**Kick-off: bench-top XY table**

Our customer runs its own dispensing and camera-inspection cells at several sites and pays for every repair. It wants one XY table that carries a tool over a flat work area, to replace a mix of machines with no common spares. Plan for 300 tables a year and a works cost below €1,100 each, bought parts included.

The tool must travel 300 mm in X at 150 mm/s and 200 mm in Y at 100 mm/s. Payload is 10 kg, centred on the tool face, and positions must repeat within 0.1 mm. A tool can catch on the work. The table must then take a push at the tool face of 710 N along X or 474 N along Y, anywhere in the work area, without damage.

The table has to fit in 550 x 450 mm of bench and 180 mm of height, loose leads excluded. It may weigh 10 kg at most, so that one person can lift it in.

These things are fixed:
- Tools bolt on with four M4 screws on a 30 mm square.
- The customer's stores hold motors with the NEMA 23 face, and its cabinets supply 24 V.
- The benches have cross slots for M4 bolts. Their spacing, front to back, is between 200 and 250 mm depending on the site.

The cells are indoors, dry and free of chips, at 5 to 35 °C. The cell's own guard keeps hands away from the moving parts.

Site fitters have hand tools and no measuring equipment. They should be able to change a motor or a worn drive without aligning or shimming anything.

Layout, processes and suppliers are open.

**Design reasoning**

**What a caught tool does to the guides**

The 10 kg payload is only 98 N. The pushes of 710 N and 474 N at the tool face are what size the table, because they act high above the guides. I start from a 12 mm miniature rail with one long block, which takes about 36 N m of moment, and look for a layout that stays below that.

**Three modules in an H**

The compact choice is one module across the middle of another. Its tool face would stand 121 mm above the lower guide's ball tracks, so the X push puts 710 × 0.121 = 86 N m on a single block. That fails.

Two parallel base modules, 323 mm apart, turn the same moment into a vertical pair of 86 / 0.323 = 266 N. The third module lies across their carriages.

A Y push near a base screw asks more. Within about 65 mm of either one, and at the end of X that lies 19 mm outside one, a single base takes most or all of 474 × 0.094 = 45 N m of pitch, 9 N m more than one block can. Each base carriage therefore runs on two blocks, 48 mm apart, which turn the moment into a vertical pair of 45 / 0.048 = 940 N. Each block has a static rating of about 5,900 N.

Driving only one base saves a motor and a screw. With the tool at the far end of X, though, the Y push acts 284 mm from that screw: 474 × 0.284 = 135 N m of yaw on the base guides, and any play over their 48 mm grows 323 / 48 = 6.7 times at the other base. Both bases are therefore driven, each by its own motor on the same step signals.

A common base plate would keep the bases parallel. In 10 mm aluminium, 403 x 368 mm, it adds 4 kg and takes the table past 10 kg. Four separate feet do the job. They slide in the base profiles' lower slots and reach any bench spacing up to 328 mm.

**Screw, motor and speed**

A belt moving 40 mm a turn would hold only 2π × 1.26 / 0.04 = 198 N with a 1.26 N m motor, and a full step would be 0.2 mm. A 16 mm ball screw with 10 mm lead gives a 0.05 mm step and 2π × 1.26 × 0.9 / 0.01 = 710 N. A 5 mm lead would need 1,800 rpm for 150 mm/s, where a stepper has little torque left. With 10 mm, X turns at 900 rpm and Y at 600.

I count on a third of the peak at speed, 237 N a motor. Accelerating the bridge and payload, about 14.5 kg, at 1 m/s² takes 14.5 N, shared by two motors. X moves less.

The cost aim decides for steppers over servos: they hold position without an encoder. A 5 N m jaw coupling joins each motor to its screw.

Each profile's length is the stroke plus 112.9 mm for carriage, nut flange, screw heads, bearing bracket and coupling. The second blocks add 48 mm in Y. With 3.1 mm of stroke to spare in X and 7.1 mm in Y, that gives 416 mm for X and 368 mm for Y.

**Bearings that set themselves**

Each screw runs in two 8 x 22 x 7 angular contact bearings, each good for 1,450 N along the axis. The one in the bracket is fixed. Over 15 K, the aluminium profile and steel screw differ by 373 × 11.5e-6 × 15 = 0.064 mm between the bearings, so a rigidly set pair would run tight or loose.

Two disc springs in the end plate press the far bearing home with about 350 N. They are squeezed 0.9 mm in total, so 0.064 mm changes the force by less than 7%. The preload exceeds the 237 N used at speed, so the screw has no end play in normal work. A harder push toward the end plate moves the far bearing 0.2 mm onto a solid shoulder.

**One groove as the datum**

Fitters cannot align anything, so the parts must do it. A groove 12.02 mm wide, milled along the profile, holds the rail. A 27 mm pocket, milled with it, centres the bracket, and the pocket's end takes the screw thrust. Two ribs under the carriage locate it on the guide block with 0.03 mm of play. End plate and motor plate each stand on two 3 mm dowels.

**Squaring the bridge**

Each base carriage carries an adapter plate with two pins below and two dowels above. The inner dowel fits closely in the X profile and acts as a pivot. The outer one stands in a 3.4 mm hole, which lets the base swing about 3 mrad. An assembly nest sets the modules square, and eight screws hold them by friction.

**Made parts at 300 tables a year**

The tables use 346 m of profile a year, and X and Y share one extrusion die. The 6063-T6 section brings the channel, slots and screw ports with it, and only the precise faces are milled.

Carriages, brackets and plates are milled from 6061-T6. At 900 carriages a year a casting would still need its bores and faces milled. Bearing seats and dowel holes that must agree are cut from one face or one centre.

Feet and adapters are the same 80 x 40 x 7 mm plate, six to a table. Full-length C45 strips in the slots carry the threads for rails, brackets and bridge. Guides, screws, bearings, couplings and motors are bought.

**Leads, assembly and repair**

Each motor's four leads end in a latching plug. The X leads hang in a free loop, 550 mm long where the Y stroke needs 250.

The motor plate goes on first, then the strips, which stop against it with their holes in place. On the bases the feet follow. Then come rail and bracket. Screw, nut, carriage and bearings are joined on the bench and run in from the far end, followed by springs, end plate and motor.

A motor comes off with four screws and one coupling clamp. On a base, that clamp is tightened again only with both Y motors powered. Otherwise the new rotor can snap by up to half a tooth, 10 / 50 / 2 = 0.1 mm of travel, and rack the bridge. The fitter's hands are inside the guard then, so each table comes with a lockable service switch for the cabinet. It cuts the step signals to all three drivers but leaves the holding current on. The X drive comes out at the far end once its coupling clamp is loose and the end plate is off. 
A base drive comes out at the motor end, under the bridge. The screw bore in the carriage is 23 mm for this: the 22 mm far bearing would not pass an 18 mm bore, and the bridge would have to come off and be squared again. With the bridge near mid-stroke and motor and end plate off, the fitter turns the screw three turns toward the far end, which takes it 30 mm back and clear of the bracket. Bracket and motor plate come off next, then the six flange screws, and screw, nut and bearings are drawn out together.

**Check against the brief**

- **Travel:** met, 303.1 and 207.1 mm between hard stops.
- **Speed:** to be tested. It asks for 900 and 600 rpm, and the torque left there is an estimate.
- **Payload:** met on the guides. At the worst place, a third of the way across, it puts at most 98 × 0.323 × 4 / 27 = 4.7 N m on a base block, which takes about 36. Bridge sag is to be tested.
- **Repeatability, 0.1 mm:** to be tested.
- **710 N along X:** to be tested, because how the base blocks share the roll is open. The X block sees 710 × 0.020 = 14 N m, and the fixed screw bearing carries 710 + 350 = 1,060 N of its 1,450.
- **474 N along Y:** to be tested. At mid-span each base takes about 22 N m of pitch. Near a base screw, the two blocks of that base carry the 45 N m as 45 / 0.048 = 940 N each, of about 5,900. The X block sees 474 × 0.047 = 22 N m of roll, of about 36. The yaw that comes on top of the 45 N m is to be tested.
- **Space:** met, 492 x 444 x 157 mm. The second base blocks take up 48 mm of the depth.
- **Mass:** met, about 9.2 kg. The second base blocks account for about 0.8 kg, half of it in the longer carriages and half in blocks, profiles, rails and screws.
- **Tool, motor, supply and bench interfaces:** met, with four M4 threads on a 30 mm square, the NEMA 23 face's 47.14 mm hole square and 38.1 mm pilot, a 24 V supply, and feet that slide to any slot spacing from 200 to 250 mm.
- **5 to 35 °C:** met at the sprung screw bearings. On a steel bench the X profile also changes the span by 323 × 11.5e-6 × 15 = 0.056 mm against the feet, and the side load that this puts on the guides is to be tested.
- **Repair:** met for the X motor and the X drive, and for the base motors and base drives only once the service switch is wired into the cabinet. Until then neither may be changed. The bridge stays on throughout, so it does not have to be squared again.
- **Cost:** not costed, so the €1,100 isn't shown; it needs a priced parts list before release. Steppers, one extrusion, one plate for feet and adapters, and three like drives serve it.

Some weak spots stay open. Both Y motors stalling against the work would put 1,420 × 0.047 = 67 N m on the X block, which takes about 36, so the controller must prevent it. For that, the Y drivers' current must be limited until both motors together stall below 36 / 0.047 = 766 N, and the speed tested at that current. So must the 474 N push near a base screw, where one motor, then good for less than 383 N, may have to hold most of it. No shaft links the two Y motors, and there are no encoders, so lost steps on one side rack the bridge. Encoders on the Y motors, or another device that halts both when one loses steps, must be added. There are no buffers. A run-in at 150 mm/s is estimated at 1,350 N and is to be tested; soft limits must keep the carriages off the stops. At the end plate it can load the fixed screw bearing with 1,350 + 350 = 1,700 N, above its 1,450, so the stops need buffers as well.

design.py (build123d, millimetres) builds the pieces and their assembly, and ends with product, the parts list, where each made piece names the folder of its shop programs. Its other words: bodies: what moves as one, the first standing still; joins: how the copies of a body hold; joints: a tree, each at 0 in the pose drawn; stops: copies that meet at the end of a range; couples: gears, screws, belts and cables; cables: drawn only; order: each copy with the way it comes from, and how far; show: about six seconds of the product at work; carries: the load of its use; yearly: how many are made in a year; spec: the ratings, loads, sizes and flows of such a product; drives: what moves each axis; tools: tool points with their payload; unit: two parts of one bought reducer or screw. Part 1 of 2:

FILE: design.py
"""RXS40XY-H1 gantry table: three open ball screw modules in an H, strokes 300 x 200.

In a module z runs along the screw from the profile's far end to the motor, y points up and x across.
"""
import math
from collections import namedtuple

from build123d import *


# Table
SPAN = 323  # between the two base screws
X_LENGTH, Y_LENGTH = 416, 368  # profiles
Y_REAR = 208  # where the base profiles' far ends stand
X_AT, Y_AT = 186, 194  # the carriages' first guide blocks, from the profile's far end
REAR_FOOT, LEFT_FOOT, RIGHT_FOOT = 79, 341, 304  # the feet slide in the slots and are set to suit the bench

# Threads: pitch, tap drill, clearance hole, counterbore, head diameter, key
Thread = namedtuple("Thread", "d pitch core clear cbore head key")
M1_6 = Thread(1.6, 0.35, 1.25, 1.8, 3.5, 3.2, None)
M2_5 = Thread(2.5, 0.45, 2.05, 2.7, 4.8, 4.5, 2)
M3 = Thread(3, 0.5, 2.5, 3.4, 6.5, 5.5, 2.5)
M4 = Thread(4, 0.7, 3.3, 4.5, 8, 7, 3)
LEAD_IN, SMALL_LEAD_IN = 0.5, 0.3  # chamfers at the mouths of seats, and of dowel holes and the rail's groove

# Dowels, ISO 2338 m6: pressed into the plates, a slip fit in the profiles
DOWEL_D, DOWEL_L, DOWEL_CORE, DOWEL_CHIP_ROOM = 3, 8, 2.8, 1
DOWEL_PRESS_D, DOWEL_SLIP_D, DOWEL_SLIP_L = DOWEL_D - 0.01, DOWEL_D + 0.02, 6
PLATE_DOWEL_X, PLATE_DOWEL_Y, BRIDGE_DOWEL_X = 16.5, 10.5, 32  # in the profile's ends; from the middle of an adapter
SQUARING_D = 3.4  # room in the X profile for each adapter's outer dowel, so that its base module can be swung square about the inner one

# Profile
PROFILE_W, PROFILE_H, PROFILE_R = 40, 24, 0.5
CHANNEL_W, FLOOR = 28, 14  # rail and bracket stand on the floor
RAIL_SHOULDER, RAIL_PLAY = 1.7, 0.02  # the rail's milled groove, the datum of the whole module
POCKET_W, POCKET_R, POCKET_RUN_OUT = 27, 2.5, 4  # for the bracket, milled with the groove
TSlot = namedtuple("TSlot", "mouth lip width depth corner")
SLOT = TSlot(4.4, 1.8, 7.4, 5, 1)  # two underneath, for GB/T 39 M4 square nuts or tapped strips
RAIL_SLOT = SLOT._replace(depth=5.6)  # in the groove's floor, for a tapped strip
SIDE_SLOT, SIDE_SLOT_Y = TSlot(3.4, 1.3, 5.9, 2.2, 0.3), 18.5  # for DIN 562 M3 square nuts
PORT_X, PORT_Y, PORT_THREAD = 10, 10, 13  # screw ports for the two plates
VOID, WEB, WALL = (6.3, 3.1), 6, 1.8  # two chambers, and the web between them that takes the bridge's dowels
SLOT_NUT, SWITCH_NUT = (7, 3.2), (5.5, 1.8)  # square and thickness
STRIP_W, STRIP_T, STRIP_SHORT = 7, 4, 0.5  # tapped steel strips: they stop on the motor plate, and end short of the end plate
SWITCH_NUTS_AT = (4, 11.5, 19)  # from each end of the side slot

# Guide: MGN12 rail and MGN12H block
RAIL_W, RAIL_H, RAIL_PITCH, RAIL_END, RAIL_GAP = 12, 8, 25, 5, 1.5
RAIL_CBORE, RAIL_CBORE_DEPTH, RAIL_HOLE = 6, 4.5, 3.5
RACE_Y, GUIDE_BALL = 5.6, 2.38
GUIDE_H, BLOCK_W, BLOCK_H, BLOCK_L, BLOCK_HOLES, BLOCK_THREAD = 13, 27, 10, 32.4, 20, 3.5
BLOCK_CAP, BLOCK_SCRAPER, BLOCK_GAP, BLOCK_RETURN_X = 5.3, 1.2, 0.3, 10.6
CAP_SCREW_L, CAP_THREAD, CAP_SCREWS = 10, 5, [(-6, 10.6), (6, 10.6)]
BLOCK_PITCH = 48  # between the two blocks of a base carriage

# Ball screw 1610, two starts, with a DIN 69051 form B nut
SCREW_D, LEAD, STARTS, BALL_CIRCLE, GROOVE_R, NUT_BALL = 16, 10, 2, 16.5, 1.65, 3.175
JOURNAL_D, SHOULDER_D, SHOULDER_L = 8, 11, 1
JOURNAL_TIGHT, HUB_PLAY = 0.009, 0.02  # m5 in the bearings, a slip fit in the open hubs
TIP_D, TIP_L = 7.5, 3.5  # it carries the disc springs until the end plate centres them
NUT_D, NUT_PLAY, NUT_BODY, NUT_BORE = 28, 0.03, 37, 17
FLANGE_D, FLANGE_FLATS, FLANGE_T, FLANGE_PCD, FLANGE_HOLE = 48, 40, 10, 38, 5.5
FLANGE_ANGLES = (-45, 0, 45, 135, 180, 225)
GREASE_D, GREASE_ANGLE = 5, 202.5
WIPER_D, WIPER_T, WIPER_SCREW_Z, WIPER_SCREW_L, WIPER_DIMPLE = 22, 5, 7, 8, 1
NUT_TURNS, NUT_RETURN_R, NUT_TRACK_Z = 2, 11.7, -24  # ball circuits

# Carriage
CARRIAGE_L, CARRIAGE_W, CARRIAGE_H = 55, 48, 40
TOOL_HOLES, TOOL_THREAD, TOOL_DRILL = 30, 9, 11.5
FLAG_PITCH, FLAG_Y, FLAG_THREAD, FLAG_DRILL = 10, 7.5, 5, 7
NUT_SEAT_L, SCREW_PASS_D = 39, 23  # the far bearing passes: the carriage stops on the plate, and a base drive comes out under the bridge
FLANGE_THREAD, FLANGE_DRILL = 8.2, 9.3
WELL_D = 5.8  # four wells to each block lead down to its screws
WELL_SEAT_D, WELL_SEAT_L = 6.01, 4  # the mouths over the first block are reamed for an adapter's pins, which stand on the step
RIB_W, RIB_H, RIB_L, BLOCK_PLAY = 3, 2, 36, 0.03  # two ribs underneath centre the carriage on its block and hold it square
CARRIAGE_FLOOR = 3  # under the heads of the block screws, which lie below the nut
AXIS = FLOOR + GUIDE_H + CARRIAGE_H / 2  # screw centre above the profile's underside

# Plates and bracket
PLATE_T, PLATE_R, PLATE_CBORE = 10, 2, 4.5
END_H, MOTOR_PLATE_W, MOTOR_PLATE_H, COUPLING_PASS_D = 60, 58, 76, 22
BRACKET_BACK, BRACKET_R, BRACKET_SHOULDER = 43, 3, 25.5  # its inner face stands 43 from the profile's end
BRACKET_NECK_W, BRACKET_HEEL = POCKET_W - 0.02, POCKET_R  # the neck fits the pocket; the heel's chamfers clear its corners
BRACKET_FOOT_W, BRACKET_FOOT_L, BRACKET_FOOT_H = POCKET_W - 0.4, 31, 10
BRACKET_SCREWS, BRACKET_CBORE, BRACKET_NECK_R, BRACKET_EDGE_R = (15.5, 25), 4.5, 2.5, 1
CROSS_L, CROSS_W, CROSS_T, CROSS_CBORE, CROSS_HOLES = 80, 40, 7, 4.8, (28, 36)
PIN_D, PIN_L, PIN_SHANK = 5.99, WELL_SEAT_L, 6  # stepped pins, g6, by which an adapter stands in two wells of its carriage
LOCK_WASHER = (7.6, 0.9)  # DIN 127, captive on the motor, flange and bridge screws
LOCKING_L, FLANGE_SCREW_L = 14, 18

# Screw bearings: two 708A angular contact bearings face each other, and each bears 1450 N along the axis.
# The bracket's is the fixed one. The far one slides in its seat, and two disc springs in series press it home with 350 N,
# half as much again as the rated thrust: the screw has no end play, warm or cold, and nothing is set or shimmed.
BEARING_D, BEARING_W, BEARING_RING_D, BEARING_EDGE, BEARING_PROUD = 22, 7, 12.5, 0.3, 1.5
SEAT_D, SEAT_L = BEARING_D + 0.01, BEARING_W - BEARING_PROUD  # H7, a push fit
SEAT_RELIEF_D, SEAT_RELIEF_L, JOURNAL_PASS_D = 18, 0.5, 10  # the bracket bears on the outer ring only
DISC_D, DISC_BORE, DISC_T, DISC_FREE, DISC_FITTED = 20, 8.2, 0.6, 1.3, 0.85  # DIN EN 16983
DISC_SEAT_D, DISC_SEAT_L = DISC_D + 0.2, SEAT_L + 2 * DISC_FITTED
BEARING_FLOAT = 0.2  # at a stall the far bearing lands on a shoulder, before the springs are flat

# Jaw coupling D20 L25
HUB_D, HUB_L, HUB_EDGE, JAW_L, JAW_GAP, JAW_BORE, JAW_ANGLE = 20, 8, 0.3, 8.5, 9, 11, 45
COUPLING_L, COUPLING_BACK = 2 * HUB_L + JAW_GAP, 1  # it ends 1 short of the motor plate
CLAMP_X, CLAMP_SEAT, SLIT, SLIT_PAST = 6.3, 3, 1, 6.5
SPIDER_T, SPIDER_RING, SPIDER_BORE, SPIDER_DRAFT = 8.6, 10.6, 7, 2  # ring, bore and draft
LOBE_ANGLE = JAW_ANGLE + 1.5  # squeezed 0.1 a flank, so that the coupling has no backlash

# NEMA 23 stepper motor; z = 0 is its mounting face
MOTOR_W, MOTOR_R, MOTOR_HOLES, MOTOR_HOLE_D, MOTOR_FLANGE = 56.4, 4, 47.14, 5, 5
PILOT_SEAT_D, PILOT_SEAT, PILOT_L, PILOT_PLAY = 38.1, 2.5, 1.6, 0.04
SHAFT_D, SHAFT_L, SHAFT_FLAT, SHAFT_FLAT_L = 6.35, 21, 0.5, 15
FRONT_CAP, STACK, REAR_CAP = 11, 33, 12
MOTOR_L = FRONT_CAP + STACK + REAR_CAP
FLUTE_R, FLUTE_MOUTH, MOTOR_EYE = 5, 17.5, 10
TIE_X, TIE_Y, TIE_SEAT, TIE_NOTCH = 24.5, 15.5, 2.5, 4.5
ROTOR_D, AIR_GAP, ROTOR_TEETH, TOOTH_DEPTH, MAGNET = 34.6, 0.15, 50, 0.7, (30, 3)
POLES, POLE_W, SHOE_W, SHOE_T, YOKE_FLATS, LINER, COIL_T = 8, 6, 12, 2, 48, 0.5, 2.8
MOTOR_BEARING, MOTOR_RING_D, MOTOR_BEARINGS_Z, WAVE_T = (8, 22, 7), 12.5, (1.5, 46.5), 0.8  # 608ZZ
LEAD_D, LEAD_PITCH, LEAD_Z = 1.5, 1.8, 50.3
GROMMET_W, GROMMET_L, GROMMET_PROUD = 10, 8.5, 1
BOARD_W, BOARD_H, BOARD_T, BOARD_Y = 14, 8, 1, -19
PLUG, PLUG_PITCH = (18, 19.6, 8), 4.2  # Mini-Fit Jr., four poles in a row

UP = (Align.CENTER, Align.CENTER, Align.MIN)
DOWN = (Align.CENTER, Align.CENTER, Align.MAX)
STANDING = (Align.CENTER, Align.MIN)


def square(pitch):
    return [(a * pitch / 2, b * pitch / 2) for a, b in ((-1, -1), (1, -1), (1, 1), (-1, 1))]


def polar(radius, angle):
    return radius * math.cos(math.radians(angle)), radius * math.sin(math.radians(angle))


def top_at(y):
    """A plane that looks up, at height y of a module; its own y runs toward the far end."""
    return Plane((0, y, 0), x_dir=(1, 0, 0), z_dir=(0, 1, 0))


def tapped(thread, depth, drilled):
    """A blind tapped hole at each current location."""
    Cylinder(thread.d / 2, depth, align=DOWN, mode=Mode.SUBTRACT)
    Cylinder(thread.core / 2, drilled, align=DOWN, mode=Mode.SUBTRACT)


def seat(d, depth, lead_in=LEAD_IN):
    """A bore with its lead-in at each current location."""
    Cylinder(d / 2, depth, align=DOWN, mode=Mode.SUBTRACT)
    Cone(d / 2, d / 2 + lead_in, lead_in, align=DOWN, mode=Mode.SUBTRACT)


def dowel_hole():
    """A blind reamed hole that grips half a dowel, at each current location."""
    seat(DOWEL_PRESS_D, DOWEL_L / 2, SMALL_LEAD_IN)
    Cylinder(DOWEL_CORE / 2, DOWEL_L / 2 + DOWEL_CHIP_ROOM, align=DOWN, mode=Mode.SUBTRACT)


def rail_length(length):
    return length - BRACKET_BACK - 2 * RAIL_GAP


def rail_holes(length):
    return [RAIL_END + RAIL_PITCH * k for k in range(int((rail_length(length) - 2 * RAIL_END) // RAIL_PITCH) + 1)]


PORTS = [(-PORT_X, PORT_Y - AXIS), (PORT_X, PORT_Y - AXIS)]
FLANGE_HOLES = [polar(FLANGE_PCD / 2, a) for a in FLANGE_ANGLES]
CROSS_OUTER = [(s * x, t * TOOL_HOLES / 2) for s in (-1, 1) for x in CROSS_HOLES for t in (-1, 1)]
PLATE_DOWELS = [(s * PLATE_DOWEL_X, PLATE_DOWEL_Y - AXIS) for s in (-1, 1)]
ADAPTER_PINS = square(BLOCK_HOLES)[::2]
ADAPTER_DOWELS = [(s * BRIDGE_DOWEL_X, 0) for s in (-1, 1)]
ADAPTERS_AT = [(X_LENGTH + s * SPAN) / 2 for s in (-1, 1)]  # along the X profile
PIVOTS_AT = [X_LENGTH / 2 + s * (SPAN / 2 - BRIDGE_DOWEL_X) for s in (-1, 1)]
SQUARING_AT = [X_LENGTH / 2 + s * (SPAN / 2 + BRIDGE_DOWEL_X) for s in (-1, 1)]
BRIDGE_STRIP_HOLES = [(M4, z + s * max(CROSS_HOLES)) for z in ADAPTERS_AT for s in (-1, 1)]
TIES = [(s * TIE_X, t * TIE_Y) for s in (-1, 1) for t in (-1, 1)]
LEADS_X = [LEAD_PITCH * (k - 1.5) for k in range(4)]


# ---------------------------------------------------------------- made pieces

def t_slot(slot):
    """A T-slot whose mouth lies on y = 0 and which reaches into +y."""
    with BuildSketch() as cut:
        Rectangle(slot.mouth, slot.lip, align=STANDING)
        with Locations((0, slot.lip)):
            Rectangle(slot.width, slot.depth, align=STANDING)
        fillet(cut.vertices().group_by(Axis.Y)[-1], slot.corner)
    return cut.sketch


def profile_section():
    """The finished section, with the origin in the middle of its underside."""
    slot, rail_slot, side_slot = t_slot(SLOT), t_slot(RAIL_SLOT), t_slot(SIDE_SLOT)
    ledge = FLOOR + RAIL_SHOULDER
    with BuildSketch() as section:
        Rectangle(PROFILE_W, PROFILE_H, align=STANDING)
        with Locations((0, ledge)):
            Rectangle(CHANNEL_W, PROFILE_H, align=STANDING, mode=Mode.SUBTRACT)
        fillet([v for v in section.vertices() if not math.isclose(v.Y, ledge)], PROFILE_R)
        with Locations((0, FLOOR)):
            Rectangle(RAIL_W + RAIL_PLAY, PROFILE_H, align=STANDING, mode=Mode.SUBTRACT)  # for an MGN12 rail
        chamfer([v for v in section.vertices() if math.isclose(v.Y, ledge) and abs(v.X) < RAIL_W], SMALL_LEAD_IN)
        with Locations(Location((0, FLOOR), 180)):
            add(rail_slot, mode=Mode.SUBTRACT)
        with Locations((-TOOL_HOLES / 2, 0), (TOOL_HOLES / 2, 0)):
            add(slot, mode=Mode.SUBTRACT)
        with Locations(*[Location((s * PROFILE_W / 2, SIDE_SLOT_Y), s * 90) for s in (-1, 1)]):
            add(side_slot, mode=Mode.SUBTRACT)
        with Locations(*[(s * (WEB + VOID[0]) / 2, WALL) for s in (-1, 1)]):
            RectangleRounded(*VOID, 1, align=STANDING, mode=Mode.SUBTRACT)
        with Locations((-PORT_X, PORT_Y), (PORT_X, PORT_Y)):
            Circle(M4.core / 2, mode=Mode.SUBTRACT)
    return section.sketch


def pocket_ends(length):
    """The bracket's heel stops on the second."""
    return length - BRACKET_BACK - POCKET_RUN_OUT, length - BRACKET_BACK + BRACKET_FOOT_L


def profile(length, pivots_at=(), squaring_at=()):
    section, (start, stop) = profile_section(), pocket_ends(length)
    with BuildPart() as part:
        extrude(section, length)
        with BuildSketch(top_at(FLOOR)), Locations((0, -stop)):
            RectangleRounded(POCKET_W, stop - start, POCKET_R, align=STANDING)
        extrude(amount=RAIL_SHOULDER, mode=Mode.SUBTRACT)
        with Locations(*[(x, PORT_Y, z) for x in (-PORT_X, PORT_X) for z in (0, length - PORT_THREAD)]):
            Cylinder(M4.d / 2, PORT_THREAD, align=UP, mode=Mode.SUBTRACT)
        with Locations(Rot(Y=180), Pos(Z=length)), Locations(*[(x, y + AXIS) for x, y in PLATE_DOWELS]):
            seat(DOWEL_SLIP_D, DOWEL_SLIP_L, SMALL_LEAD_IN)
        for d, spots in ((DOWEL_SLIP_D, pivots_at), (SQUARING_D, squaring_at)):
            for z in spots:
                with Locations(Plane.XZ), Locations((0, z)):
                    seat(d, FLOOR, SMALL_LEAD_IN)
    return part.part


def make_x_profile():
    return profile(X_LENGTH, PIVOTS_AT, SQUARING_AT)


def make_y_profile():
    return profile(Y_LENGTH)


def strip(length, holes):
    """It slides into a slot of a profile of that length, and z is the profile's; y = 0 bears on the lips."""
    with BuildPart() as part:
        with Locations((0, 0, length)):
            Box(STRIP_W, STRIP_T, length - STRIP_SHORT, align=(Align.CENTER, Align.MAX, Align.MAX))
        for thread, z in holes:
            with Locations(top_at(0)), Locations((0, -z)):
                Hole(thread.d / 2)
    return part.part


def rail_strip_holes(length):
    """It takes the screws of the rail and of the bracket."""
    return [(M3, RAIL_GAP + z) for z in rail_holes(length)] + [(M4, length - BRACKET_BACK + z) for z in BRACKET_SCREWS]


def make_x_rail_strip():
    return strip(X_LENGTH, rail_strip_holes(X_LENGTH))


def make_y_rail_strip():
    return strip(Y_LENGTH, rail_strip_holes(Y_LENGTH))


def make_bridge_strip():
    """It holds the threads for the bridge screws over the adapters' holes."""
    return strip(X_LENGTH, BRIDGE_STRIP_HOLES)


def plate_outline(width, height):
    """An upright plate that stands level with the profile's underside; the origin is on the screw."""
    with BuildSketch() as outline:
        with Locations((0, -AXIS)):
            Rectangle(width, height, align=STANDING)
        fillet(outline.vertices().group_by(Axis.Y)[-1], PLATE_R)
    return outline.sketch


def make_end_plate():
    """z = 0 lies against the profile; springs and bearing go in from that side."""
    outline = plate_outline(PROFILE_W, END_H)
    with BuildPart() as part:
        extrude(outline, -PLATE_T)
        seat(SEAT_D, SEAT_L + BEARING_FLOAT)  # for a 708A bearing
        with Locations((0, 0, -SEAT_L - BEARING_FLOAT)):
            seat(DISC_SEAT_D, DISC_SEAT_L - SEAT_L - BEARING_FLOAT, SMALL_LEAD_IN)
        Hole(JOURNAL_PASS_D / 2)
        with Locations(*PLATE_DOWELS):
            dowel_hole()
        with Locations(Plane.YX.offset(PLATE_T)), Locations(*[(y, x) for x, y in PORTS]):
            CounterBoreHole(M4.clear / 2, M4.cbore / 2, PLATE_CBORE)
    return part.part


def make_motor_plate():
    """z = 0 lies against the profile. The other face is a NEMA 23 mount."""
    outline = plate_outline(MOTOR_PLATE_W, MOTOR_PLATE_H)
    with BuildPart() as part:
        extrude(outline, PLATE_T)
        with Locations((0, 0, PLATE_T)):
            seat(PILOT_SEAT_D, PILOT_SEAT)
            Hole(COUPLING_PASS_D / 2)
            with Locations(*square(MOTOR_HOLES)):
                Hole(M4.d / 2)
            with Locations(*PORTS):
                CounterBoreHole(M4.clear / 2, M4.cbore / 2, PLATE_CBORE)
        with Locations(Rot(Y=180)), Locations(*PLATE_DOWELS):
            dowel_hole()
    return part.part


def make_bracket():
    """z = 0 faces the carriage. The foot lies in the profile's pocket, under the coupling: the neck centres it, the heel takes the thrust."""
    with BuildPart() as part:
        with BuildSketch() as upright:
            with Locations((0, BRACKET_SHOULDER - AXIS)):
                Rectangle(PROFILE_W, END_H - BRACKET_SHOULDER, align=STANDING)
            fillet(upright.vertices().group_by(Axis.Y)[-1], BRACKET_R)
            with Locations((0, FLOOR - AXIS)):
                Rectangle(BRACKET_NECK_W, BRACKET_SHOULDER - FLOOR, align=STANDING)
            for x, radius in ((PROFILE_W / 2, BRACKET_EDGE_R), (BRACKET_NECK_W / 2, BRACKET_NECK_R)):
                fillet([v for v in upright.vertices() if math.isclose(abs(v.X), x) and math.isclose(v.Y, BRACKET_SHOULDER - AXIS)], radius)
            fillet(upright.vertices().group_by(Axis.Y)[0], LEAD_IN)
        extrude(amount=PLATE_T)
        with BuildSketch(Plane.XY.offset(PLATE_T)):
            with Locations((0, FLOOR - AXIS)):
                Rectangle(BRACKET_FOOT_W, BRACKET_FOOT_H, align=STANDING)
        extrude(amount=BRACKET_FOOT_L - PLATE_T)
        chamfer(part.edges().filter_by(Axis.Y).group_by(Axis.Z)[-1], BRACKET_HEEL)
        with Locations(Plane.YX):
            seat(SEAT_D, SEAT_L)  # for a 708A bearing
            CounterBoreHole(JOURNAL_PASS_D / 2, SEAT_RELIEF_D / 2, SEAT_L + SEAT_RELIEF_L)
        with Locations(top_at(FLOOR + BRACKET_FOOT_H - AXIS)), Locations(*[(0, -z) for z in BRACKET_SCREWS]):
            CounterBoreHole(M4.clear / 2, M4.cbore / 2, BRACKET_CBORE, BRACKET_FOOT_H)
    return part.part


def carriage(tail=0):
    """The origin is the first block's centre, on the screw. The nut goes in from +z; a tail toward the far end takes a second block."""
    with BuildPart() as part:
        with Locations((0, 0, CARRIAGE_L / 2)):
            Box(CARRIAGE_W, CARRIAGE_H, CARRIAGE_L + tail, align=DOWN)
        with BuildSketch(top_at(-CARRIAGE_H / 2)), Locations((0, tail / 2)), GridLocations(BLOCK_W + BLOCK_PLAY + RIB_W, 0, 2, 1):
            Rectangle(RIB_W, RIB_L + tail)  # for an MGN12H block
        extrude(amount=-RIB_H)
        chamfer(part.edges().group_by(Axis.Y)[0].filter_by(Axis.Z).sort_by(Axis.X)[1:3], LEAD_IN)
        with Locations((0, 0, CARRIAGE_L / 2)):
            seat(NUT_D, NUT_SEAT_L)  # H7, for a DIN 69051 nut
            Hole(SCREW_PASS_D / 2)
            with Locations(*FLANGE_HOLES):
                tapped(M4, FLANGE_THREAD, FLANGE_DRILL)
        with Locations(top_at(CARRIAGE_H / 2)):
            with Locations(*[(x, y + back) for back in {0, tail} for x, y in square(BLOCK_HOLES)]):  # MGN12H pattern
                CounterBoreHole(M3.clear / 2, WELL_D / 2, CARRIAGE_H - CARRIAGE_FLOOR)
            with Locations(*square(BLOCK_HOLES)):
                seat(WELL_SEAT_D, WELL_SEAT_L)
            with Locations(*square(TOOL_HOLES)):
                tapped(M4, TOOL_THREAD, TOOL_DRILL)
        with Locations(Plane((-CARRIAGE_W / 2, FLAG_Y, 0), x_dir=(0, 0, 1), z_dir=(-1, 0, 0))), GridLocations(FLAG_PITCH, 0, 2, 1):
            tapped(M3, FLAG_THREAD, FLAG_DRILL)  # for a limit switch flag
    return part.part


def make_x_carriage():
    return carriage()


def make_y_carriage():
    return carriage(BLOCK_PITCH)


def make_cross_plate():
    """A foot with its counterbores down; a bridge adapter with them up, two dowels above and two stepped pins below."""
    with BuildPart() as part:
        Box(CROSS_L, CROSS_W, CROSS_T, align=UP)
        with Locations((0, 0, CROSS_T)):
            with Locations(*square(TOOL_HOLES)):
                CounterBoreHole(M4.clear / 2, M4.cbore / 2, CROSS_CBORE)
            with Locations(*CROSS_OUTER):
                Hole(M4.clear / 2)
            with Locations(*ADAPTER_DOWELS):
                dowel_hole()
        with Locations(Plane.YX), Locations(*ADAPTER_PINS):
            seat(DOWEL_PRESS_D, CROSS_T, SMALL_LEAD_IN)
    return part.part


# ---------------------------------------------------------------- bought: coupling

def sectors(radius, width, angles):
    """Wedges so many degrees wide, about the given directions."""
    with BuildSketch() as wedges:
        for a in angles:
            Polygon((0, 0), polar(2 * radius, a - width / 2), polar(2 * radius, a + width / 2), align=None)
        Circle(radius, mode=Mode.INTERSECT)
    return wedges.sketch


def hub(bore):
    """z = 0 is the outer end. The slit lies along +x, and the clamp screw draws it shut from +y."""
    wedges = sectors(HUB_D / 2, JAW_ANGLE, (90, 270))
    with BuildPart() as part:
        Cylinder(HUB_D / 2, HUB_L, align=UP)
        with BuildSketch(Plane.XY.offset(HUB_L)):
            add(wedges)
            Circle(JAW_BORE / 2, mode=Mode.SUBTRACT)
        extrude(amount=JAW_L)
        chamfer(part.edges().filter_by(GeomType.CIRCLE).group_by(Axis.Z)[0], HUB_EDGE)
        with Locations(Plane.YX):
            seat(bore, HUB_L)
        with Locations((-SLIT_PAST, 0, 0)):
            Box(HUB_D, SLIT, HUB_L, align=(Align.MIN, Align.CENTER, Align.MIN), mode=Mode.SUBTRACT)
        with Locations(top_at(HUB_D / 2)), Locations((CLAMP_X, -HUB_L / 2)):
            CounterBoreHole(M2_5.clear / 2, M2_5.cbore / 2, HUB_D / 2 - CLAMP_SEAT, HUB_D / 2)
            Hole(M2_5.d / 2)
    return part.part


def make_screw_hub():
    return hub(JOURNAL_D)


def make_motor_hub():
    return hub(SHAFT_D)


def make_spider():
    """Its lobes are fullest at z = 0, where they press on the jaws."""
    lobes = sectors(HUB_D / 2, LOBE_ANGLE, (0, 90, 180, 270))
    with BuildPart() as part:
        with BuildSketch():
            add(lobes)
            Circle(SPIDER_RING / 2)
        extrude(amount=SPIDER_T / 2, taper=SPIDER_DRAFT)
        Cone(SPIDER_BORE / 2, SPIDER_BORE / 2 + SPIDER_T / 2 * math.tan(math.radians(SPIDER_DRAFT)), SPIDER_T / 2, align=UP, mode=Mode.SUBTRACT)
        mirror(about=Plane.XY)
    return part.part


# ---------------------------------------------------------------- bought: ball screw and bearings

def groove_turn():
    """One right-handed turn of the ball groove, from +x at z = 0."""
    path = Helix(LEAD, LEAD, BALL_CIRCLE / 2)
    with BuildPart() as groove:
        with BuildSketch(Plane.XZ), Locations((BALL_CIRCLE / 2, 0)):
            Circle(GROOVE_R)
        sweep(path=path, is_frenet=True)
    return groove.part


def ball_screw(length):
    """A bearing is pressed up to each of its two shoulders; the drive journal ends level with its hub."""
    far, near = BEARING_PROUD, length - BRACKET_BACK - BEARING_PROUD
    tip, groove = length - COUPLING_BACK - COUPLING_L + HUB_L, groove_turn()
    with BuildPart() as part:
        with Locations((0, 0, far + SHOULDER_L)):
            Cylinder(SCREW_D / 2, near - far - 2 * SHOULDER_L, align=UP, rotation=(0, 0, 37))
        with Locations(*[(0, 0, z) for z in range(-LEAD, int(near) + LEAD // STARTS, LEAD // STARTS)]):
            add(groove, mode=Mode.SUBTRACT)
        with BuildSketch(Plane.XZ) as core:
            with Locations((0, far - BEARING_W - TIP_L)):
                Rectangle(TIP_D / 2, TIP_L, align=Align.MIN)
            with Locations((0, far - BEARING_W)):
                Rectangle((JOURNAL_D + JOURNAL_TIGHT) / 2, near - far + 2 * BEARING_W, align=Align.MIN)
            with Locations((0, near)):
                Rectangle((JOURNAL_D - HUB_PLAY) / 2, tip - near, align=Align.MIN)
            with Locations((0, far)):
                Rectangle(SHOULDER_D / 2, near - far, align=Align.MIN)
            levels = core.vertices().group_by(Axis.Y)
            chamfer([levels[k].sort_by(Axis.X)[-1] for k in (0, -1)], LEAD_IN)
            chamfer(core.vertices().filter_by(lambda v: math.isclose(v.Y, far - BEARING_W)).sort_by(Axis.X)[-1], 0.2)
        revolve(axis=Axis.Z)
    return part.part


def make_x_screw():
    return ball_screw(X_LENGTH)


def make_y_screw():
    return ball_screw(Y_LENGTH)


def make_ball_nut():
    """z = 0 is the flange's seating face."""
    groove, track = groove_turn(), NUT_TURNS * LEAD
    with BuildPart() as part:
        with BuildSketch():
            Circle(FLANGE_D / 2)
            Rectangle(FLANGE_D + 1, FLANGE_FLATS, mode=Mode.INTERSECT)
        extrude(amount=FLANGE_T)
        chamfer(part.edges().filter_by(GeomType.CIRCLE).group_by(Axis.Z)[-1], LEAD_IN)
        with Locations(*FLANGE_HOLES):
            Hole(FLANGE_HOLE / 2)
        Cylinder((NUT_D - NUT_PLAY) / 2, NUT_BODY, align=DOWN)
        chamfer(part.edges().group_by(Axis.Z)[0], LEAD_IN)
        Hole(NUT_BORE / 2, 2 * NUT_BODY)
        with Locations((0, 0, FLANGE_T - WIPER_T), (0, 0, -NUT_BODY)):
            Cylinder(WIPER_D / 2, WIPER_T, align=UP, mode=Mode.SUBTRACT)
        with Locations(*[Rot(Z=360 * NUT_TRACK_Z / LEAD + 180 * s) for s in range(STARTS)]):
            with Locations(*[(0, 0, NUT_TRACK_Z + LEAD * k) for k in range(NUT_TURNS)]):
                add(groove, mode=Mode.SUBTRACT)
            with Locations((NUT_RETURN_R, 0, NUT_TRACK_Z + track / 2)):  # return bore
                Cylinder(GROOVE_R, track + 4, mode=Mode.SUBTRACT)
            with Locations((NUT_BORE / 2 + 1, 0, NUT_TRACK_Z), (NUT_BORE / 2 + 1, 0, NUT_TRACK_Z + track)):  # deflector passages
                Box(5, 4, 3.6, mode=Mode.SUBTRACT)
        with Locations(top_at(FLANGE_FLATS / 2)), Locations((0, -WIPER_SCREW_Z)):
            Hole(M3.d / 2, FLANGE_FLATS / 2 - WIPER_D / 2 + 1)
        with Locations(Plane((*polar(FLANGE_D / 2, GREASE_ANGLE), FLANGE_T / 2), z_dir=(*polar(1, GREASE_ANGLE), 0))):
            Cylinder(GREASE_D / 2, 6, align=DOWN, mode=Mode.SUBTRACT)  # M6 grease port at its core size
        with Locations(Plane((*polar(FLANGE_D / 2, GREASE_ANGLE), FLANGE_T / 2 - 1.4), z_dir=(*polar(1, GREASE_ANGLE), 0))):
            Cylinder(1, FLANGE_D / 2 - NUT_BORE / 2 + 1, align=DOWN, mode=Mode.SUBTRACT)
    return part.part


def make_nut_balls():
    """Both circuits: the loaded turns and the return."""
    per_turn, spots = 15, []
    for s in range(STARTS):
        start = 360 * NUT_TRACK_Z / LEAD + 180 * s
        spots += [(*polar(BALL_CIRCLE / 2, start + 360 * k / per_turn), NUT_TRACK_Z + LEAD * k / per_turn) for k in range(NUT_TURNS * per_turn + 1)]
        spots += [(*polar(NUT_RETURN_R, start), NUT_TRACK_Z + NUT_TURNS * LEAD * k / 6) for k in range(7)]
    with BuildPart() as part:
        with Locations(*spots):
            Sphere(NUT_BALL / 2)
    return part.part


def ring(bore, outside, width):
    with BuildPart() as part:
        with BuildSketch():
            Circle(outside / 2)
            Circle(bore / 2, mode=Mode.SUBTRACT)
        extrude(amount=width)
    return part.part


def make_wiper():
    """Its set screw seats in a dimple."""
    with BuildPart() as part:
        Cylinder(WIPER_D / 2, WIPER_T, align=UP)
        Hole(SCREW_D / 2 + 0.1)
        with Locations(top_at(WIPER_D / 2)), Locations((0, FLANGE_T - WIPER_T - WIPER_SCREW_Z)):
            Cylinder(M3.d / 2, WIPER_DIMPLE, align=DOWN, mode=Mode.SUBTRACT)
    return part.part


def outer_ring(inner, outside, width):
    """A bearing's outer ring with its two shields."""
    with BuildPart() as part:
        Cylinder(outside / 2, width, align=UP)
        chamfer(part.edges().filter_by(GeomType.CIRCLE), BEARING_EDGE)
        Hole(inner / 2 + 0.03)
        with Locations((0, 0, 0), (0, 0, width - 0.3)):
            Cylinder(outside / 2 - 1.5, 0.3, align=UP, mode=Mode.SUBTRACT)
    return part.part


def make_bearing_outer():
    return outer_ring(BEARING_RING_D, BEARING_D, BEARING_W)


def make_bearing_inner():
    return ring(JOURNAL_D, BEARING_RING_D, BEARING_W)


def make_disc_spring():
    """As fitted; z = 0 is its narrow end, which bears on its twin."""
    bore, rim, land = DISC_BORE / 2, DISC_D / 2, DISC_T / 2
    with BuildPart() as part:
        with BuildSketch(Plane.XZ):
            Polygon((bore, 0), (bore + land, 0), (rim, DISC_FITTED - DISC_T), (rim, DISC_FITTED), (rim - land, DISC_FITTED), (bore, DISC_T), align=None)
        revolve(axis=Axis.Z)
    return part.part


# ---------------------------------------------------------------- bought: guide

def rail(length):
    """y = 0 is its underside."""
    with BuildPart() as part:
        with BuildSketch() as section:
            Rectangle(RAIL_W, RAIL_H, align=STANDING)
            chamfer(section.vertices(), 0.4)
            with Locations((-RAIL_W / 2, RACE_Y), (RAIL_W / 2, RACE_Y)):
                Circle(GUIDE_BALL / 2 + 0.02, mode=Mode.SUBTRACT)
        extrude(amount=rail_length(length))
        with Locations(top_at(RAIL_H)), Locations(*[(0, -z) for z in rail_holes(length)]):
            CounterBoreHole(RAIL_HOLE / 2, RAIL_CBORE / 2, RAIL_CBORE_DEPTH, RAIL_H)
    return part.part


def make_x_rail():
    return rail(X_LENGTH)


def make_y_rail():
    return rail(Y_LENGTH)


def saddle(inset, gap):
    """The outline that block, end caps and scrapers share; y = 0 is the rail's underside."""
    with BuildSketch() as outline:
        with Locations((0, GUIDE_H - BLOCK_H)):
            RectangleRounded(BLOCK_W - 2 * inset, BLOCK_H - inset, 0.5, align=STANDING)
        Rectangle(RAIL_W + 2 * gap, RAIL_H + gap, align=STANDING, mode=Mode.SUBTRACT)
    return outline.sketch


def make_block():
    outline = saddle(0, BLOCK_GAP)
    with BuildPart() as part:
        with BuildSketch():
            add(outline)
            with Locations(*[(s * x, RACE_Y) for s in (-1, 1) for x in (RAIL_W / 2, BLOCK_RETURN_X)]):
                Circle(GUIDE_BALL / 2 + 0.02, mode=Mode.SUBTRACT)
        extrude(amount=BLOCK_L / 2, both=True)
        with Locations(top_at(GUIDE_H)), Locations(*square(BLOCK_HOLES)):
            Cylinder(M3.d / 2, BLOCK_THREAD, align=DOWN, mode=Mode.SUBTRACT)
        with Locations(*[(x, y, end * BLOCK_L / 2) for x, y in CAP_SCREWS for end in (-1, 1)]):
            Cylinder(M1_6.d / 2, 2 * CAP_THREAD, mode=Mode.SUBTRACT)
    return part.part


TURN_X, TURN_R = (BLOCK_RETURN_X + RAIL_W / 2) / 2, (BLOCK_RETURN_X - RAIL_W / 2) / 2


def make_block_cap():
    """It turns the balls from the raceway into the return bore."""
    outline = saddle(0.3, BLOCK_GAP)
    with BuildPart() as part:
        extrude(outline, BLOCK_CAP)
        with Locations(top_at(RACE_Y)), Locations((-TURN_X, 0), (TURN_X, 0)):
            Torus(TURN_R, GUIDE_BALL / 2 + 0.05, mode=Mode.SUBTRACT)
        with Locations(*CAP_SCREWS):
            Hole(M1_6.clear / 2)
    return part.part


def make_block_scraper():
    outline = saddle(0.3, 0.05)
    with BuildPart() as part:
        extrude(outline, BLOCK_SCRAPER)
        with Locations(*CAP_SCREWS):
            Hole(M1_6.clear / 2)
    return part.part


def make_block_cap_screw():
    with BuildPart() as part:
        Cylinder(M1_6.head / 2, 1, align=UP)
        Cylinder(M1_6.d / 2, CAP_SCREW_L, align=DOWN)
        with Locations((0, 0, 1)):
            Box(2.2, 0.5, 1, mode=Mode.SUBTRACT)
            Box(0.5, 2.2, 1, mode=Mode.SUBTRACT)
    return part.part


def make_block_balls():
    row, spots = 14, []
    for s in (-1, 1):
        spots += [(s * x, RACE_Y, BLOCK_L * (k / (row - 1) - 0.5)) for x in (RAIL_W / 2, BLOCK_RETURN_X) for k in range(row)]
        spots += [(s * TURN_X, RACE_Y, end * (BLOCK_L / 2 + TURN_R)) for end in (-1, 1)]
    with BuildPart() as part:
        with Locations(*spots):
            Sphere(GUIDE_BALL / 2)
    return part.part


# ---------------------------------------------------------------- bought: motor

def motor_outline():
    """The square with its four corner flutes, which pass the mounting screws."""
    half, hole = MOTOR_W / 2, MOTOR_HOLES / 2
    with BuildSketch() as outline:
        with BuildLine():
            start, end = (half, FLUTE_MOUTH), (FLUTE_MOUTH, half)
            a, b = Vector(hole, hole) + Vector(polar(FLUTE_R, -100)), Vector(hole, hole) + Vector(polar(FLUTE_R, 190))
            corner = [Line((half, -FLUTE_MOUTH), start), Line(start, a), RadiusArc(a, b, FLUTE_R), Line(b, end)]
            for quarter in (90, 180, 270):
                add([e.rotate(Axis.Z, quarter) for e in corner])
        make_face()
        fillet([v for v in outline.vertices() if max(abs(v.X), abs(v.Y)) > half - 0.01], 1.5)
    return outline.sketch


def winding_room():
    with BuildSketch() as room:
        RegularPolygon(YOKE_FLATS / 2, POLES, major_radius=False, rotation=180 / POLES)
    return room.sketch


def make_motor_front():
    outline, room = motor_outline(), winding_room()
    with BuildPart() as part:
        with BuildSketch():
            RectangleRounded(MOTOR_W, MOTOR_W, MOTOR_R)
            with Locations(*square(MOTOR_HOLES)):
                Circle(MOTOR_HOLE_D / 2, mode=Mode.SUBTRACT)
        extrude(amount=MOTOR_FLANGE)
        extrude(Pos(Z=MOTOR_FLANGE) * outline, FRONT_CAP - MOTOR_FLANGE)
        Cylinder((PILOT_SEAT_D - PILOT_PLAY) / 2, PILOT_L, align=DOWN)
        with BuildSketch(Plane.XY.offset(FRONT_CAP)):
            add(room)
            Circle(MOTOR_BEARING[1] / 2 + 2.5, mode=Mode.SUBTRACT)
        extrude(amount=MOTOR_FLANGE - FRONT_CAP, mode=Mode.SUBTRACT)
        with Locations((0, 0, FRONT_CAP)):
            CounterBoreHole(MOTOR_BEARING[1] / 2 - 4, MOTOR_BEARING[1] / 2, FRONT_CAP - MOTOR_BEARINGS_Z[0])
        with Locations(Plane.YX), Locations(*[(y, x) for x, y in TIES]):
            CounterBoreHole(M3.d / 2 + 0.1, M3.head / 2, TIE_SEAT, FRONT_CAP)
        with Locations(*[(math.copysign(MOTOR_W / 2, x), y) for x, y in TIES]):  # notches that show the tie screws' heads
            Box(MOTOR_W - 2 * TIE_X, TIE_NOTCH, TIE_SEAT, align=UP, mode=Mode.SUBTRACT)
    return part.part


STATOR_BORE = ROTOR_D + 2 * AIR_GAP
COIL_IN, COIL_OUT = STATOR_BORE / 2 + SHOE_T + 0.2, YOKE_FLATS / 2 - LINER


def make_motor_stator():
    """The laminated stack: eight poles with five teeth each."""
    outline, room = motor_outline(), winding_room()
    with BuildSketch() as poles:
        with PolarLocations(0, POLES):
            Rectangle(YOKE_FLATS / 2 + 1, POLE_W, align=(Align.MIN, Align.CENTER))
        with PolarLocations(STATOR_BORE / 2 + SHOE_T, POLES):
            Rectangle(2 * SHOE_T, SHOE_W, align=(Align.MAX, Align.CENTER))
        Circle(STATOR_BORE / 2, mode=Mode.SUBTRACT)
        with PolarLocations(0, POLES), PolarLocations(STATOR_BORE / 2, 4, -540 / ROTOR_TEETH, 1440 / ROTOR_TEETH):
            Rectangle(2 * TOOTH_DEPTH, 1.2, mode=Mode.SUBTRACT)
    with BuildPart() as part:
        with BuildSketch():
            add(outline)
            add(room, mode=Mode.SUBTRACT)
            add(poles.sketch)
            with Locations(*TIES):
                Circle(M3.d / 2 + 0.1, mode=Mode.SUBTRACT)
        extrude(amount=STACK)
    return part.part


def make_motor_insulator():
    """It lines the yoke and wraps each pole; z = 0 is the middle of the stack."""
    room = winding_room()
    with BuildPart() as part:
        with BuildSketch():
            add(room)
            RegularPolygon(COIL_OUT, POLES, major_radius=False, rotation=180 / POLES, mode=Mode.SUBTRACT)
        extrude(amount=STACK / 2 + LINER + COIL_T, both=True)
        with PolarLocations(COIL_IN, POLES):
            Box(COIL_OUT - COIL_IN, POLE_W + 2 * LINER, STACK + 2 * LINER, align=(Align.MIN, Align.CENTER, Align.CENTER))
        with PolarLocations(MOTOR_W / 2, POLES):
            Box(MOTOR_W / 2 - 1.5 * POLE_W, POLE_W, STACK, align=(Align.MAX, Align.CENTER, Align.CENTER), mode=Mode.SUBTRACT)
    return part.part


def make_motor_winding():
    """Eight coils, four to a phase; z = 0 is the middle of the stack."""
    with BuildPart() as coil:
        with BuildSketch(Plane.YZ.offset(COIL_IN)):
            RectangleRounded(POLE_W + 2 * (LINER + COIL_T), STACK + 2 * (LINER + COIL_T), COIL_T)
            Rectangle(POLE_W + 2 * LINER, STACK + 2 * LINER, mode=Mode.SUBTRACT)
        extrude(amount=COIL_OUT - COIL_IN)
    with BuildPart() as part:
        with PolarLocations(0, POLES):
            add(coil.part)
        with Locations((0, 0, STACK / 2 + LINER + COIL_T - 0.6)):  # the links from coil to coil
            Torus((COIL_IN + COIL_OUT) / 2, 0.4)
    return part.part


def make_motor_rear():
    """z = 0 lies on the stack."""
    outline, room = motor_outline(), winding_room()
    floor = MOTOR_BEARINGS_Z[1] + MOTOR_BEARING[2] + WAVE_T - FRONT_CAP - STACK
    with BuildPart() as part:
        extrude(outline, REAR_CAP)
        chamfer(part.edges().group_by(Axis.Z)[-1], 0.4)
        with BuildSketch():
            add(room)
            Circle(MOTOR_BEARING[1] / 2 + 2.5, mode=Mode.SUBTRACT)
        extrude(amount=GROMMET_L, mode=Mode.SUBTRACT)
        with Locations(Plane.YX):
            CounterBoreHole(MOTOR_EYE / 2, MOTOR_BEARING[1] / 2, floor)
        with Locations((0, -YOKE_FLATS / 2, 0)):
            Box(GROMMET_W, MOTOR_W / 2, GROMMET_L, align=(Align.CENTER, Align.MAX, Align.MIN), mode=Mode.SUBTRACT)
        with Locations(*TIES):
            Hole(M3.d / 2)
    return part.part


def make_motor_tie():
    with BuildPart() as part:
        Cylinder(M3.head / 2 - 0.1, 2.2, align=DOWN)
        Cylinder(M3.d / 2, MOTOR_L - TIE_SEAT - 0.3, align=UP)
        chamfer(part.edges().group_by(Axis.Z)[-1], 0.5)
    return part.part


def make_motor_board():
    """The small board on which the coil ends meet the four leads."""
    with BuildPart() as part:
        Box(BOARD_W, BOARD_H, BOARD_T, align=UP)
        with Locations(*[(x, 0, BOARD_T) for x in LEADS_X]):
            Box(1.4, 3, 0.4, align=UP)
    return part.part


def make_motor_grommet():
    """y = 0 is its inner end."""
    with BuildPart() as part:
        Box(GROMMET_W, (MOTOR_W - YOKE_FLATS) / 2 + GROMMET_PROUD, GROMMET_L, align=(Align.CENTER, Align.MAX, Align.MIN))
        with Locations(top_at(0)), Locations(*[(x, FRONT_CAP + STACK - LEAD_Z) for x in LEADS_X]):
            Hole(LEAD_D / 2)
    return part.part


def make_motor_rotor():
    """Shaft, magnet and two toothed halves that stand half a tooth apart."""
    half = (STACK - MAGNET[1]) / 2 - 0.5
    middle, land = FRONT_CAP + STACK / 2, MOTOR_BEARINGS_Z[0] + MOTOR_BEARING[2]
    with BuildPart() as part:
        Cylinder((SHAFT_D - HUB_PLAY) / 2, SHAFT_L, align=DOWN)
        Cylinder(MOTOR_BEARING[0] / 2, MOTOR_L - 2, align=UP)
        chamfer(part.edges().group_by(Axis.Z)[0] + part.edges().group_by(Axis.Z)[-1], LEAD_IN)
        with Locations((0, SHAFT_D / 2 - SHAFT_FLAT, -SHAFT_L)):
            Box(SHAFT_D, SHAFT_D, SHAFT_FLAT_L, align=(Align.CENTER, Align.MIN, Align.MIN), mode=Mode.SUBTRACT)
        with Locations((0, 0, land)):
            Cylinder(SHOULDER_D / 2, MOTOR_BEARINGS_Z[1] - land, align=UP)
        with Locations((0, 0, middle)):
            Cylinder(MAGNET[0] / 2, MAGNET[1])
        for side, turn in ((-1, 0), (1, 180 / ROTOR_TEETH)):
            with BuildSketch(Plane.XY.offset(middle + side * MAGNET[1] / 2)):
                Circle(ROTOR_D / 2)
                with PolarLocations(ROTOR_D / 2, ROTOR_TEETH, turn):
                    Rectangle(2 * TOOTH_DEPTH, 1.2, mode=Mode.SUBTRACT)
            extrude(amount=side * half)
    return part.part


def make_motor_bearing_outer():
    return outer_ring(MOTOR_RING_D, *MOTOR_BEARING[1:])


def make_motor_bearing_inner():
    return ring(MOTOR_BEARING[0], MOTOR_RING_D, MOTOR_BEARING[2])


def make_motor_washer():
    return ring(MOTOR_BEARING[1] - 5, MOTOR_BEARING[1] - 0.4, WAVE_T)


def make_plug():
    """It lies on z = 0; the leads enter at y = 0, and the latch on top keys it."""
    width, length, height = PLUG
    with BuildPart() as part:
        Box(width, length, height - 2, align=(Align.CENTER, Align.MAX, Align.MIN))
        with Locations((0, -length, height - 2)):
            Box(5, length - 4, 2, align=(Align.CENTER, Align.MIN, Align.MIN))
        with Locations(*[(PLUG_PITCH * (k - 1.5), y, (height - 2) / 2) for k in range(4) for y in (0, -length)]):
            Box(2.6, 8, 2.6, mode=Mode.SUBTRACT)
    return part.part


# ---------------------------------------------------------------- bought: fasteners

def cap_screw(thread, length):
    """ISO 4762."""
    with BuildPart() as part:
        Cylinder(thread.head / 2, thread.d, align=UP)
        Cylinder(thread.d / 2, length, align=DOWN)
        chamfer(part.edges().group_by(Axis.Z)[-1], 0.1 * thread.d)
        chamfer(part.edges().group_by(Axis.Z)[0], 0.12 * thread.d)
        with BuildSketch(Plane.XY.offset(thread.d)):
            RegularPolygon(thread.key / 2, 6, major_radius=False)
        extrude(amount=-0.55 * thread.d, mode=Mode.SUBTRACT)
    return part.part


def locking_screw(length):
    """An M4 cap screw with its captive spring washer pressed flat; z = 0 bears on the work."""
    body = cap_screw(M4, length)
    with BuildPart() as part:
        Cylinder(LOCK_WASHER[0] / 2, LOCK_WASHER[1], align=UP)
        with Locations((0, 0, LOCK_WASHER[1])):
            add(body)
    return part.part


def make_wiper_screw():
    """A set screw of the nut; z = 0 is its tip."""
    with BuildPart() as part:
        Cylinder(M3.d / 2, WIPER_SCREW_L, align=UP)
        with BuildSketch(Plane.XY.offset(WIPER_SCREW_L)):
            RegularPolygon(0.75, 6, major_radius=False)
        extrude(amount=-2, mode=Mode.SUBTRACT)
    return part.part


def make_dowel():
    with BuildPart() as part:
        Cylinder(DOWEL_D / 2, DOWEL_L, align=UP)
        chamfer(part.edges().filter_by(GeomType.CIRCLE), SMALL_LEAD_IN)
    return part.part


def make_adapter_pin():
    """z = 0 is its shoulder, which stops on the adapter's underside."""
    with BuildPart() as part:
        Cylinder(PIN_D / 2, PIN_L, align=DOWN)
        chamfer(part.edges().group_by(Axis.Z)[0], LEAD_IN)
        Cylinder(DOWEL_D / 2, PIN_SHANK, align=UP)
        chamfer(part.edges().group_by(Axis.Z)[-1], SMALL_LEAD_IN)
    return part.part


def square_nut(thread, size):
    with BuildPart() as part:
        Box(size[0], size[0], size[1], align=DOWN)
        Hole(thread.d / 2)
    return part.part


# ---------------------------------------------------------------- where things stand

Module = namedtuple("Module", "name place length at twist")  # twist: the coupling's angle on its shaft


def module_place(origin, along):
    return Plane(origin, x_dir=Vector(0, 0, 1).cross(Vector(along)), z_dir=along).location


CARRIAGE_TOP = AXIS + CARRIAGE_H / 2
BRIDGE_Y, ADAPTER_Z = Y_REAR - Y_AT, CROSS_T + CARRIAGE_TOP
LEFT = Module("left", module_place((-SPAN / 2, Y_REAR, CROSS_T + AXIS), (0, -1, 0)), Y_LENGTH, Y_AT, -45)
RIGHT = Module("right", module_place((SPAN / 2, Y_REAR, CROSS_T + AXIS), (0, -1, 0)), Y_LENGTH, Y_AT, -30)
CROSS = Module("cross", module_place((-X_LENGTH / 2, BRIDGE_Y, ADAPTER_Z + CROSS_T + AXIS), (1, 0, 0)), X_LENGTH, X_AT, 33)
BASES, MODULES = (LEFT, RIGHT), (LEFT, RIGHT, CROSS)
HEAD_UP, HEAD_DOWN, FLIP = Rot(X=-90), Rot(X=90), Rot(X=180)


def at_motor(m):
    return m.place * Pos(Z=m.length + PLATE_T)


def at_bracket(m):
    return m.place * Pos(Z=m.length - BRACKET_BACK)


def at_rail(m):
    return m.place * Pos(0, FLOOR - AXIS, RAIL_GAP)


def at_block(m):
    return m.place * Pos(0, FLOOR - AXIS, m.at)


def block_offsets(m):
    """How far each guide block of a module lies behind the first."""
    return (0, BLOCK_PITCH) if m in BASES else (0,)


def at_blocks(m):
    return [at_block(m) * Pos(Z=-back) for back in block_offsets(m)]


def at_nut(m):
    return m.place * Pos(Z=m.at + CARRIAGE_L / 2)


def at_screw(m):
    """Turned so that its grooves meet the nut's."""
    return m.place * Rot(Z=-360 * (m.at + CARRIAGE_L / 2) / LEAD)


def at_screw_hub(m):
    return m.place * Pos(Z=m.length - COUPLING_BACK - COUPLING_L) * Rot(Z=m.twist)


def at_spider(m):
    return at_screw_hub(m) * Pos(Z=COUPLING_L / 2) * Rot(Z=JAW_ANGLE)


def at_motor_hub(m):
    return at_screw_hub(m) * Pos(Z=COUPLING_L) * Rot(Z=90) * FLIP


def at_bearings(m):
    return m.place * Pos(Z=BEARING_PROUD) * FLIP, at_bracket(m) * Pos(Z=-BEARING_PROUD)


def at_rail_strip(m):
    return m.place * Pos(Y=FLOOR - RAIL_SLOT.lip - AXIS)

def at_switch_nuts(m):
    spots = [*SWITCH_NUTS_AT, *(m.length - z for z in reversed(SWITCH_NUTS_AT))]
    return [m.place * Pos(SIDE_SLOT.lip - PROFILE_W / 2, SIDE_SLOT_Y - AXIS, z) * Rot(Y=-90) for z in spots]


FEET = [m.place * Pos(0, -AXIS, z) * HEAD_DOWN for m, front in ((LEFT, LEFT_FOOT), (RIGHT, RIGHT_FOOT)) for z in (REAR_FOOT, front)]
ADAPTERS = [Pos(s * SPAN / 2, BRIDGE_Y, ADAPTER_Z) for s in (-1, 1)]
FOOT_HOLES = [foot * Pos(x, y) for foot in FEET for x, y in square(TOOL_HOLES)]
BRIDGE_HOLES = [a * Pos(x, y) * FLIP for a in ADAPTERS for x, y in CROSS_OUTER if abs(x) == max(CROSS_HOLES)]
CLAMP = Pos(CLAMP_X, CLAMP_SEAT, HUB_L / 2) * HEAD_UP
PLUGS = [Pos(-189, -325), Pos(186, -340), Pos(460, 10) * Rot(Z=180)]

if __name__ == "__main__":
    x_profile, y_profile, x_carriage, y_carriage = make_x_profile(), make_y_profile(), make_x_carriage(), make_y_carriage()
    end_plate, motor_plate, bracket, cross_plate = make_end_plate(), make_motor_plate(), make_bracket(), make_cross_plate()
    x_rail_strip, y_rail_strip, bridge_strip = make_x_rail_strip(), make_y_rail_strip(), make_bridge_strip()
    screw_hub, motor_hub, spider = make_screw_hub(), make_motor_hub(), make_spider()
    x_screw, y_screw, ball_nut, nut_balls = make_x_screw(), make_y_screw(), make_ball_nut(), make_nut_balls()
    wiper, wiper_screw, bearing_outer, bearing_inner = make_wiper(), make_wiper_screw(), make_bearing_outer(), make_bearing_inner()
    x_rail, y_rail, block, block_balls = make_x_rail(), make_y_rail(), make_block(), make_block_balls()
    block_cap, block_scraper, block_cap_screw = make_block_cap(), make_block_scraper(), make_block_cap_screw()
    motor_front, motor_stator, motor_rear, motor_rotor = make_motor_front(), make_motor_stator(), make_motor_rear(), make_motor_rotor()
    motor_insulator, motor_winding, motor_board = make_motor_insulator(), make_motor_winding(), make_motor_board()
    motor_outer, motor_inner, motor_washer = make_motor_bearing_outer(), make_motor_bearing_inner(), make_motor_washer()
    motor_tie, motor_grommet, plug = make_motor_tie(), make_motor_grommet(), make_plug()
    m2_5x8, m3x6, m3x10 = cap_screw(M2_5, 8), cap_screw(M3, 6), cap_screw(M3, 10)
    sems_screw, flange_screw = locking_screw(LOCKING_L), locking_screw(FLANGE_SCREW_L)
    m4x8, m4x10, m4x12, m4x16 = (cap_screw(M4, length) for length in (8, 10, 12, 16))
    slot_nut, switch_nut = square_nut(M4, SLOT_NUT), square_nut(M3, SWITCH_NUT)
    disc_spring, dowel, adapter_pin = make_disc_spring(), make_dowel(), make_adapter_pin()
    ends = (Rot(), Rot(Y=180))

    assembly = Compound(children=[
        *[m.place * Pos(Y=-AXIS) * y_profile for m in BASES],  # Y profile
        CROSS.place * Pos(Y=-AXIS) * x_profile,  # X profile-1
        *[m.place * end_plate for m in MODULES],  # End plate
        *[m.place * Pos(Z=m.length) * motor_plate for m in MODULES],  # Motor plate
        *[at_bracket(m) * bracket for m in MODULES],  # Bracket
        *[m.place * Pos(Z=m.at) * y_carriage for m in BASES],  # Y carriage
        CROSS.place * Pos(Z=CROSS.at) * x_carriage,  # X carriage-1
        *[place * cross_plate for place in FEET + ADAPTERS],  # Cross plate
        *[at_rail_strip(m) * y_rail_strip for m in BASES],  # Y rail strip
        at_rail_strip(CROSS) * x_rail_strip,  # X rail strip-1
        *[CROSS.place * Pos(s * TOOL_HOLES / 2, SLOT.lip - AXIS) * Rot(Z=180) * bridge_strip for s in (-1, 1)],  # Bridge strip
        *[at_screw_hub(m) * screw_hub for m in MODULES],  # Screw hub
        *[at_motor_hub(m) * motor_hub for m in MODULES],  # Motor hub
        *[at_spider(m) * spider for m in BASES],  # Spider
        at_spider(CROSS) * spider,  # X spider-1
        *[at_screw(m) * y_screw for m in BASES],  # Y ball screw
        at_screw(CROSS) * x_screw,  # X ball screw-1
        *[at_nut(m) * ball_nut for m in MODULES],  # Ball nut
        *[at_nut(m) * nut_balls for m in MODULES],  # Nut balls
        *[at_nut(m) * Pos(Z=z) * wiper for m in MODULES for z in (-NUT_BODY, FLANGE_T - WIPER_T)],  # Nut wiper
        *[at_nut(m) * Pos(0, WIPER_D / 2 - WIPER_DIMPLE, WIPER_SCREW_Z) * HEAD_UP * wiper_screw for m in MODULES],  # Wiper screw
        *[place * bearing_outer for m in MODULES for place in at_bearings(m)],  # Bearing outer ring
        *[place * bearing_inner for m in MODULES for place in at_bearings(m)],  # Bearing inner ring
        *[m.place * Pos(Z=-SEAT_L - DISC_FITTED) * end * disc_spring for m in MODULES for end in ends],  # Disc spring
        *[at_rail(m) * y_rail for m in BASES],  # Y rail
        at_rail(CROSS) * x_rail,  # X rail-1
        *[place * block for m in MODULES for place in at_blocks(m)],  # Guide block
        *[place * block_balls for m in MODULES for place in at_blocks(m)],  # Block balls
        *[place * end * Pos(Z=BLOCK_L / 2) * block_cap for m in MODULES for place in at_blocks(m) for end in ends],  # Block end cap
        *[place * end * Pos(Z=BLOCK_L / 2 + BLOCK_CAP) * block_scraper for m in MODULES for place in at_blocks(m) for end in ends],  # Block scraper
        *[place * end * Pos(x, y, BLOCK_L / 2 + BLOCK_CAP + BLOCK_SCRAPER) * block_cap_screw for m in MODULES for place in at_blocks(m) for end in ends for x, y in CAP_SCREWS],  # Block cap screw
        *[at_motor(m) * motor_front for m in MODULES],  # Motor front cap
        *[at_motor(m) * Pos(Z=FRONT_CAP) * motor_stator for m in MODULES],  # Motor stator
        *[at_motor(m) * Pos(Z=FRONT_CAP + STACK / 2) * motor_insulator for m in MODULES],  # Motor insulator
        *[at_motor(m) * Pos(Z=FRONT_CAP + STACK / 2) * motor_winding for m in MODULES],  # Motor winding
        *[at_motor(m) * Pos(Z=FRONT_CAP + STACK) * motor_rear for m in MODULES],  # Motor rear cap
        *[at_motor(m) * Pos(0, BOARD_Y, FRONT_CAP + STACK + LINER + COIL_T) * motor_board for m in MODULES],  # Motor lead board
        *[at_motor(m) * Pos(0, -YOKE_FLATS / 2, FRONT_CAP + STACK) * motor_grommet for m in MODULES],  # Motor grommet
        *[at_motor(m) * Pos(x, y, TIE_SEAT) * motor_tie for m in MODULES for x, y in TIES],  # Motor tie screw
        *[at_motor(m) * Pos(Z=z) * motor_outer for m in MODULES for z in MOTOR_BEARINGS_Z],  # Motor bearing outer ring
        *[at_motor(m) * Pos(Z=z) * motor_inner for m in MODULES for z in MOTOR_BEARINGS_Z],  # Motor bearing inner ring
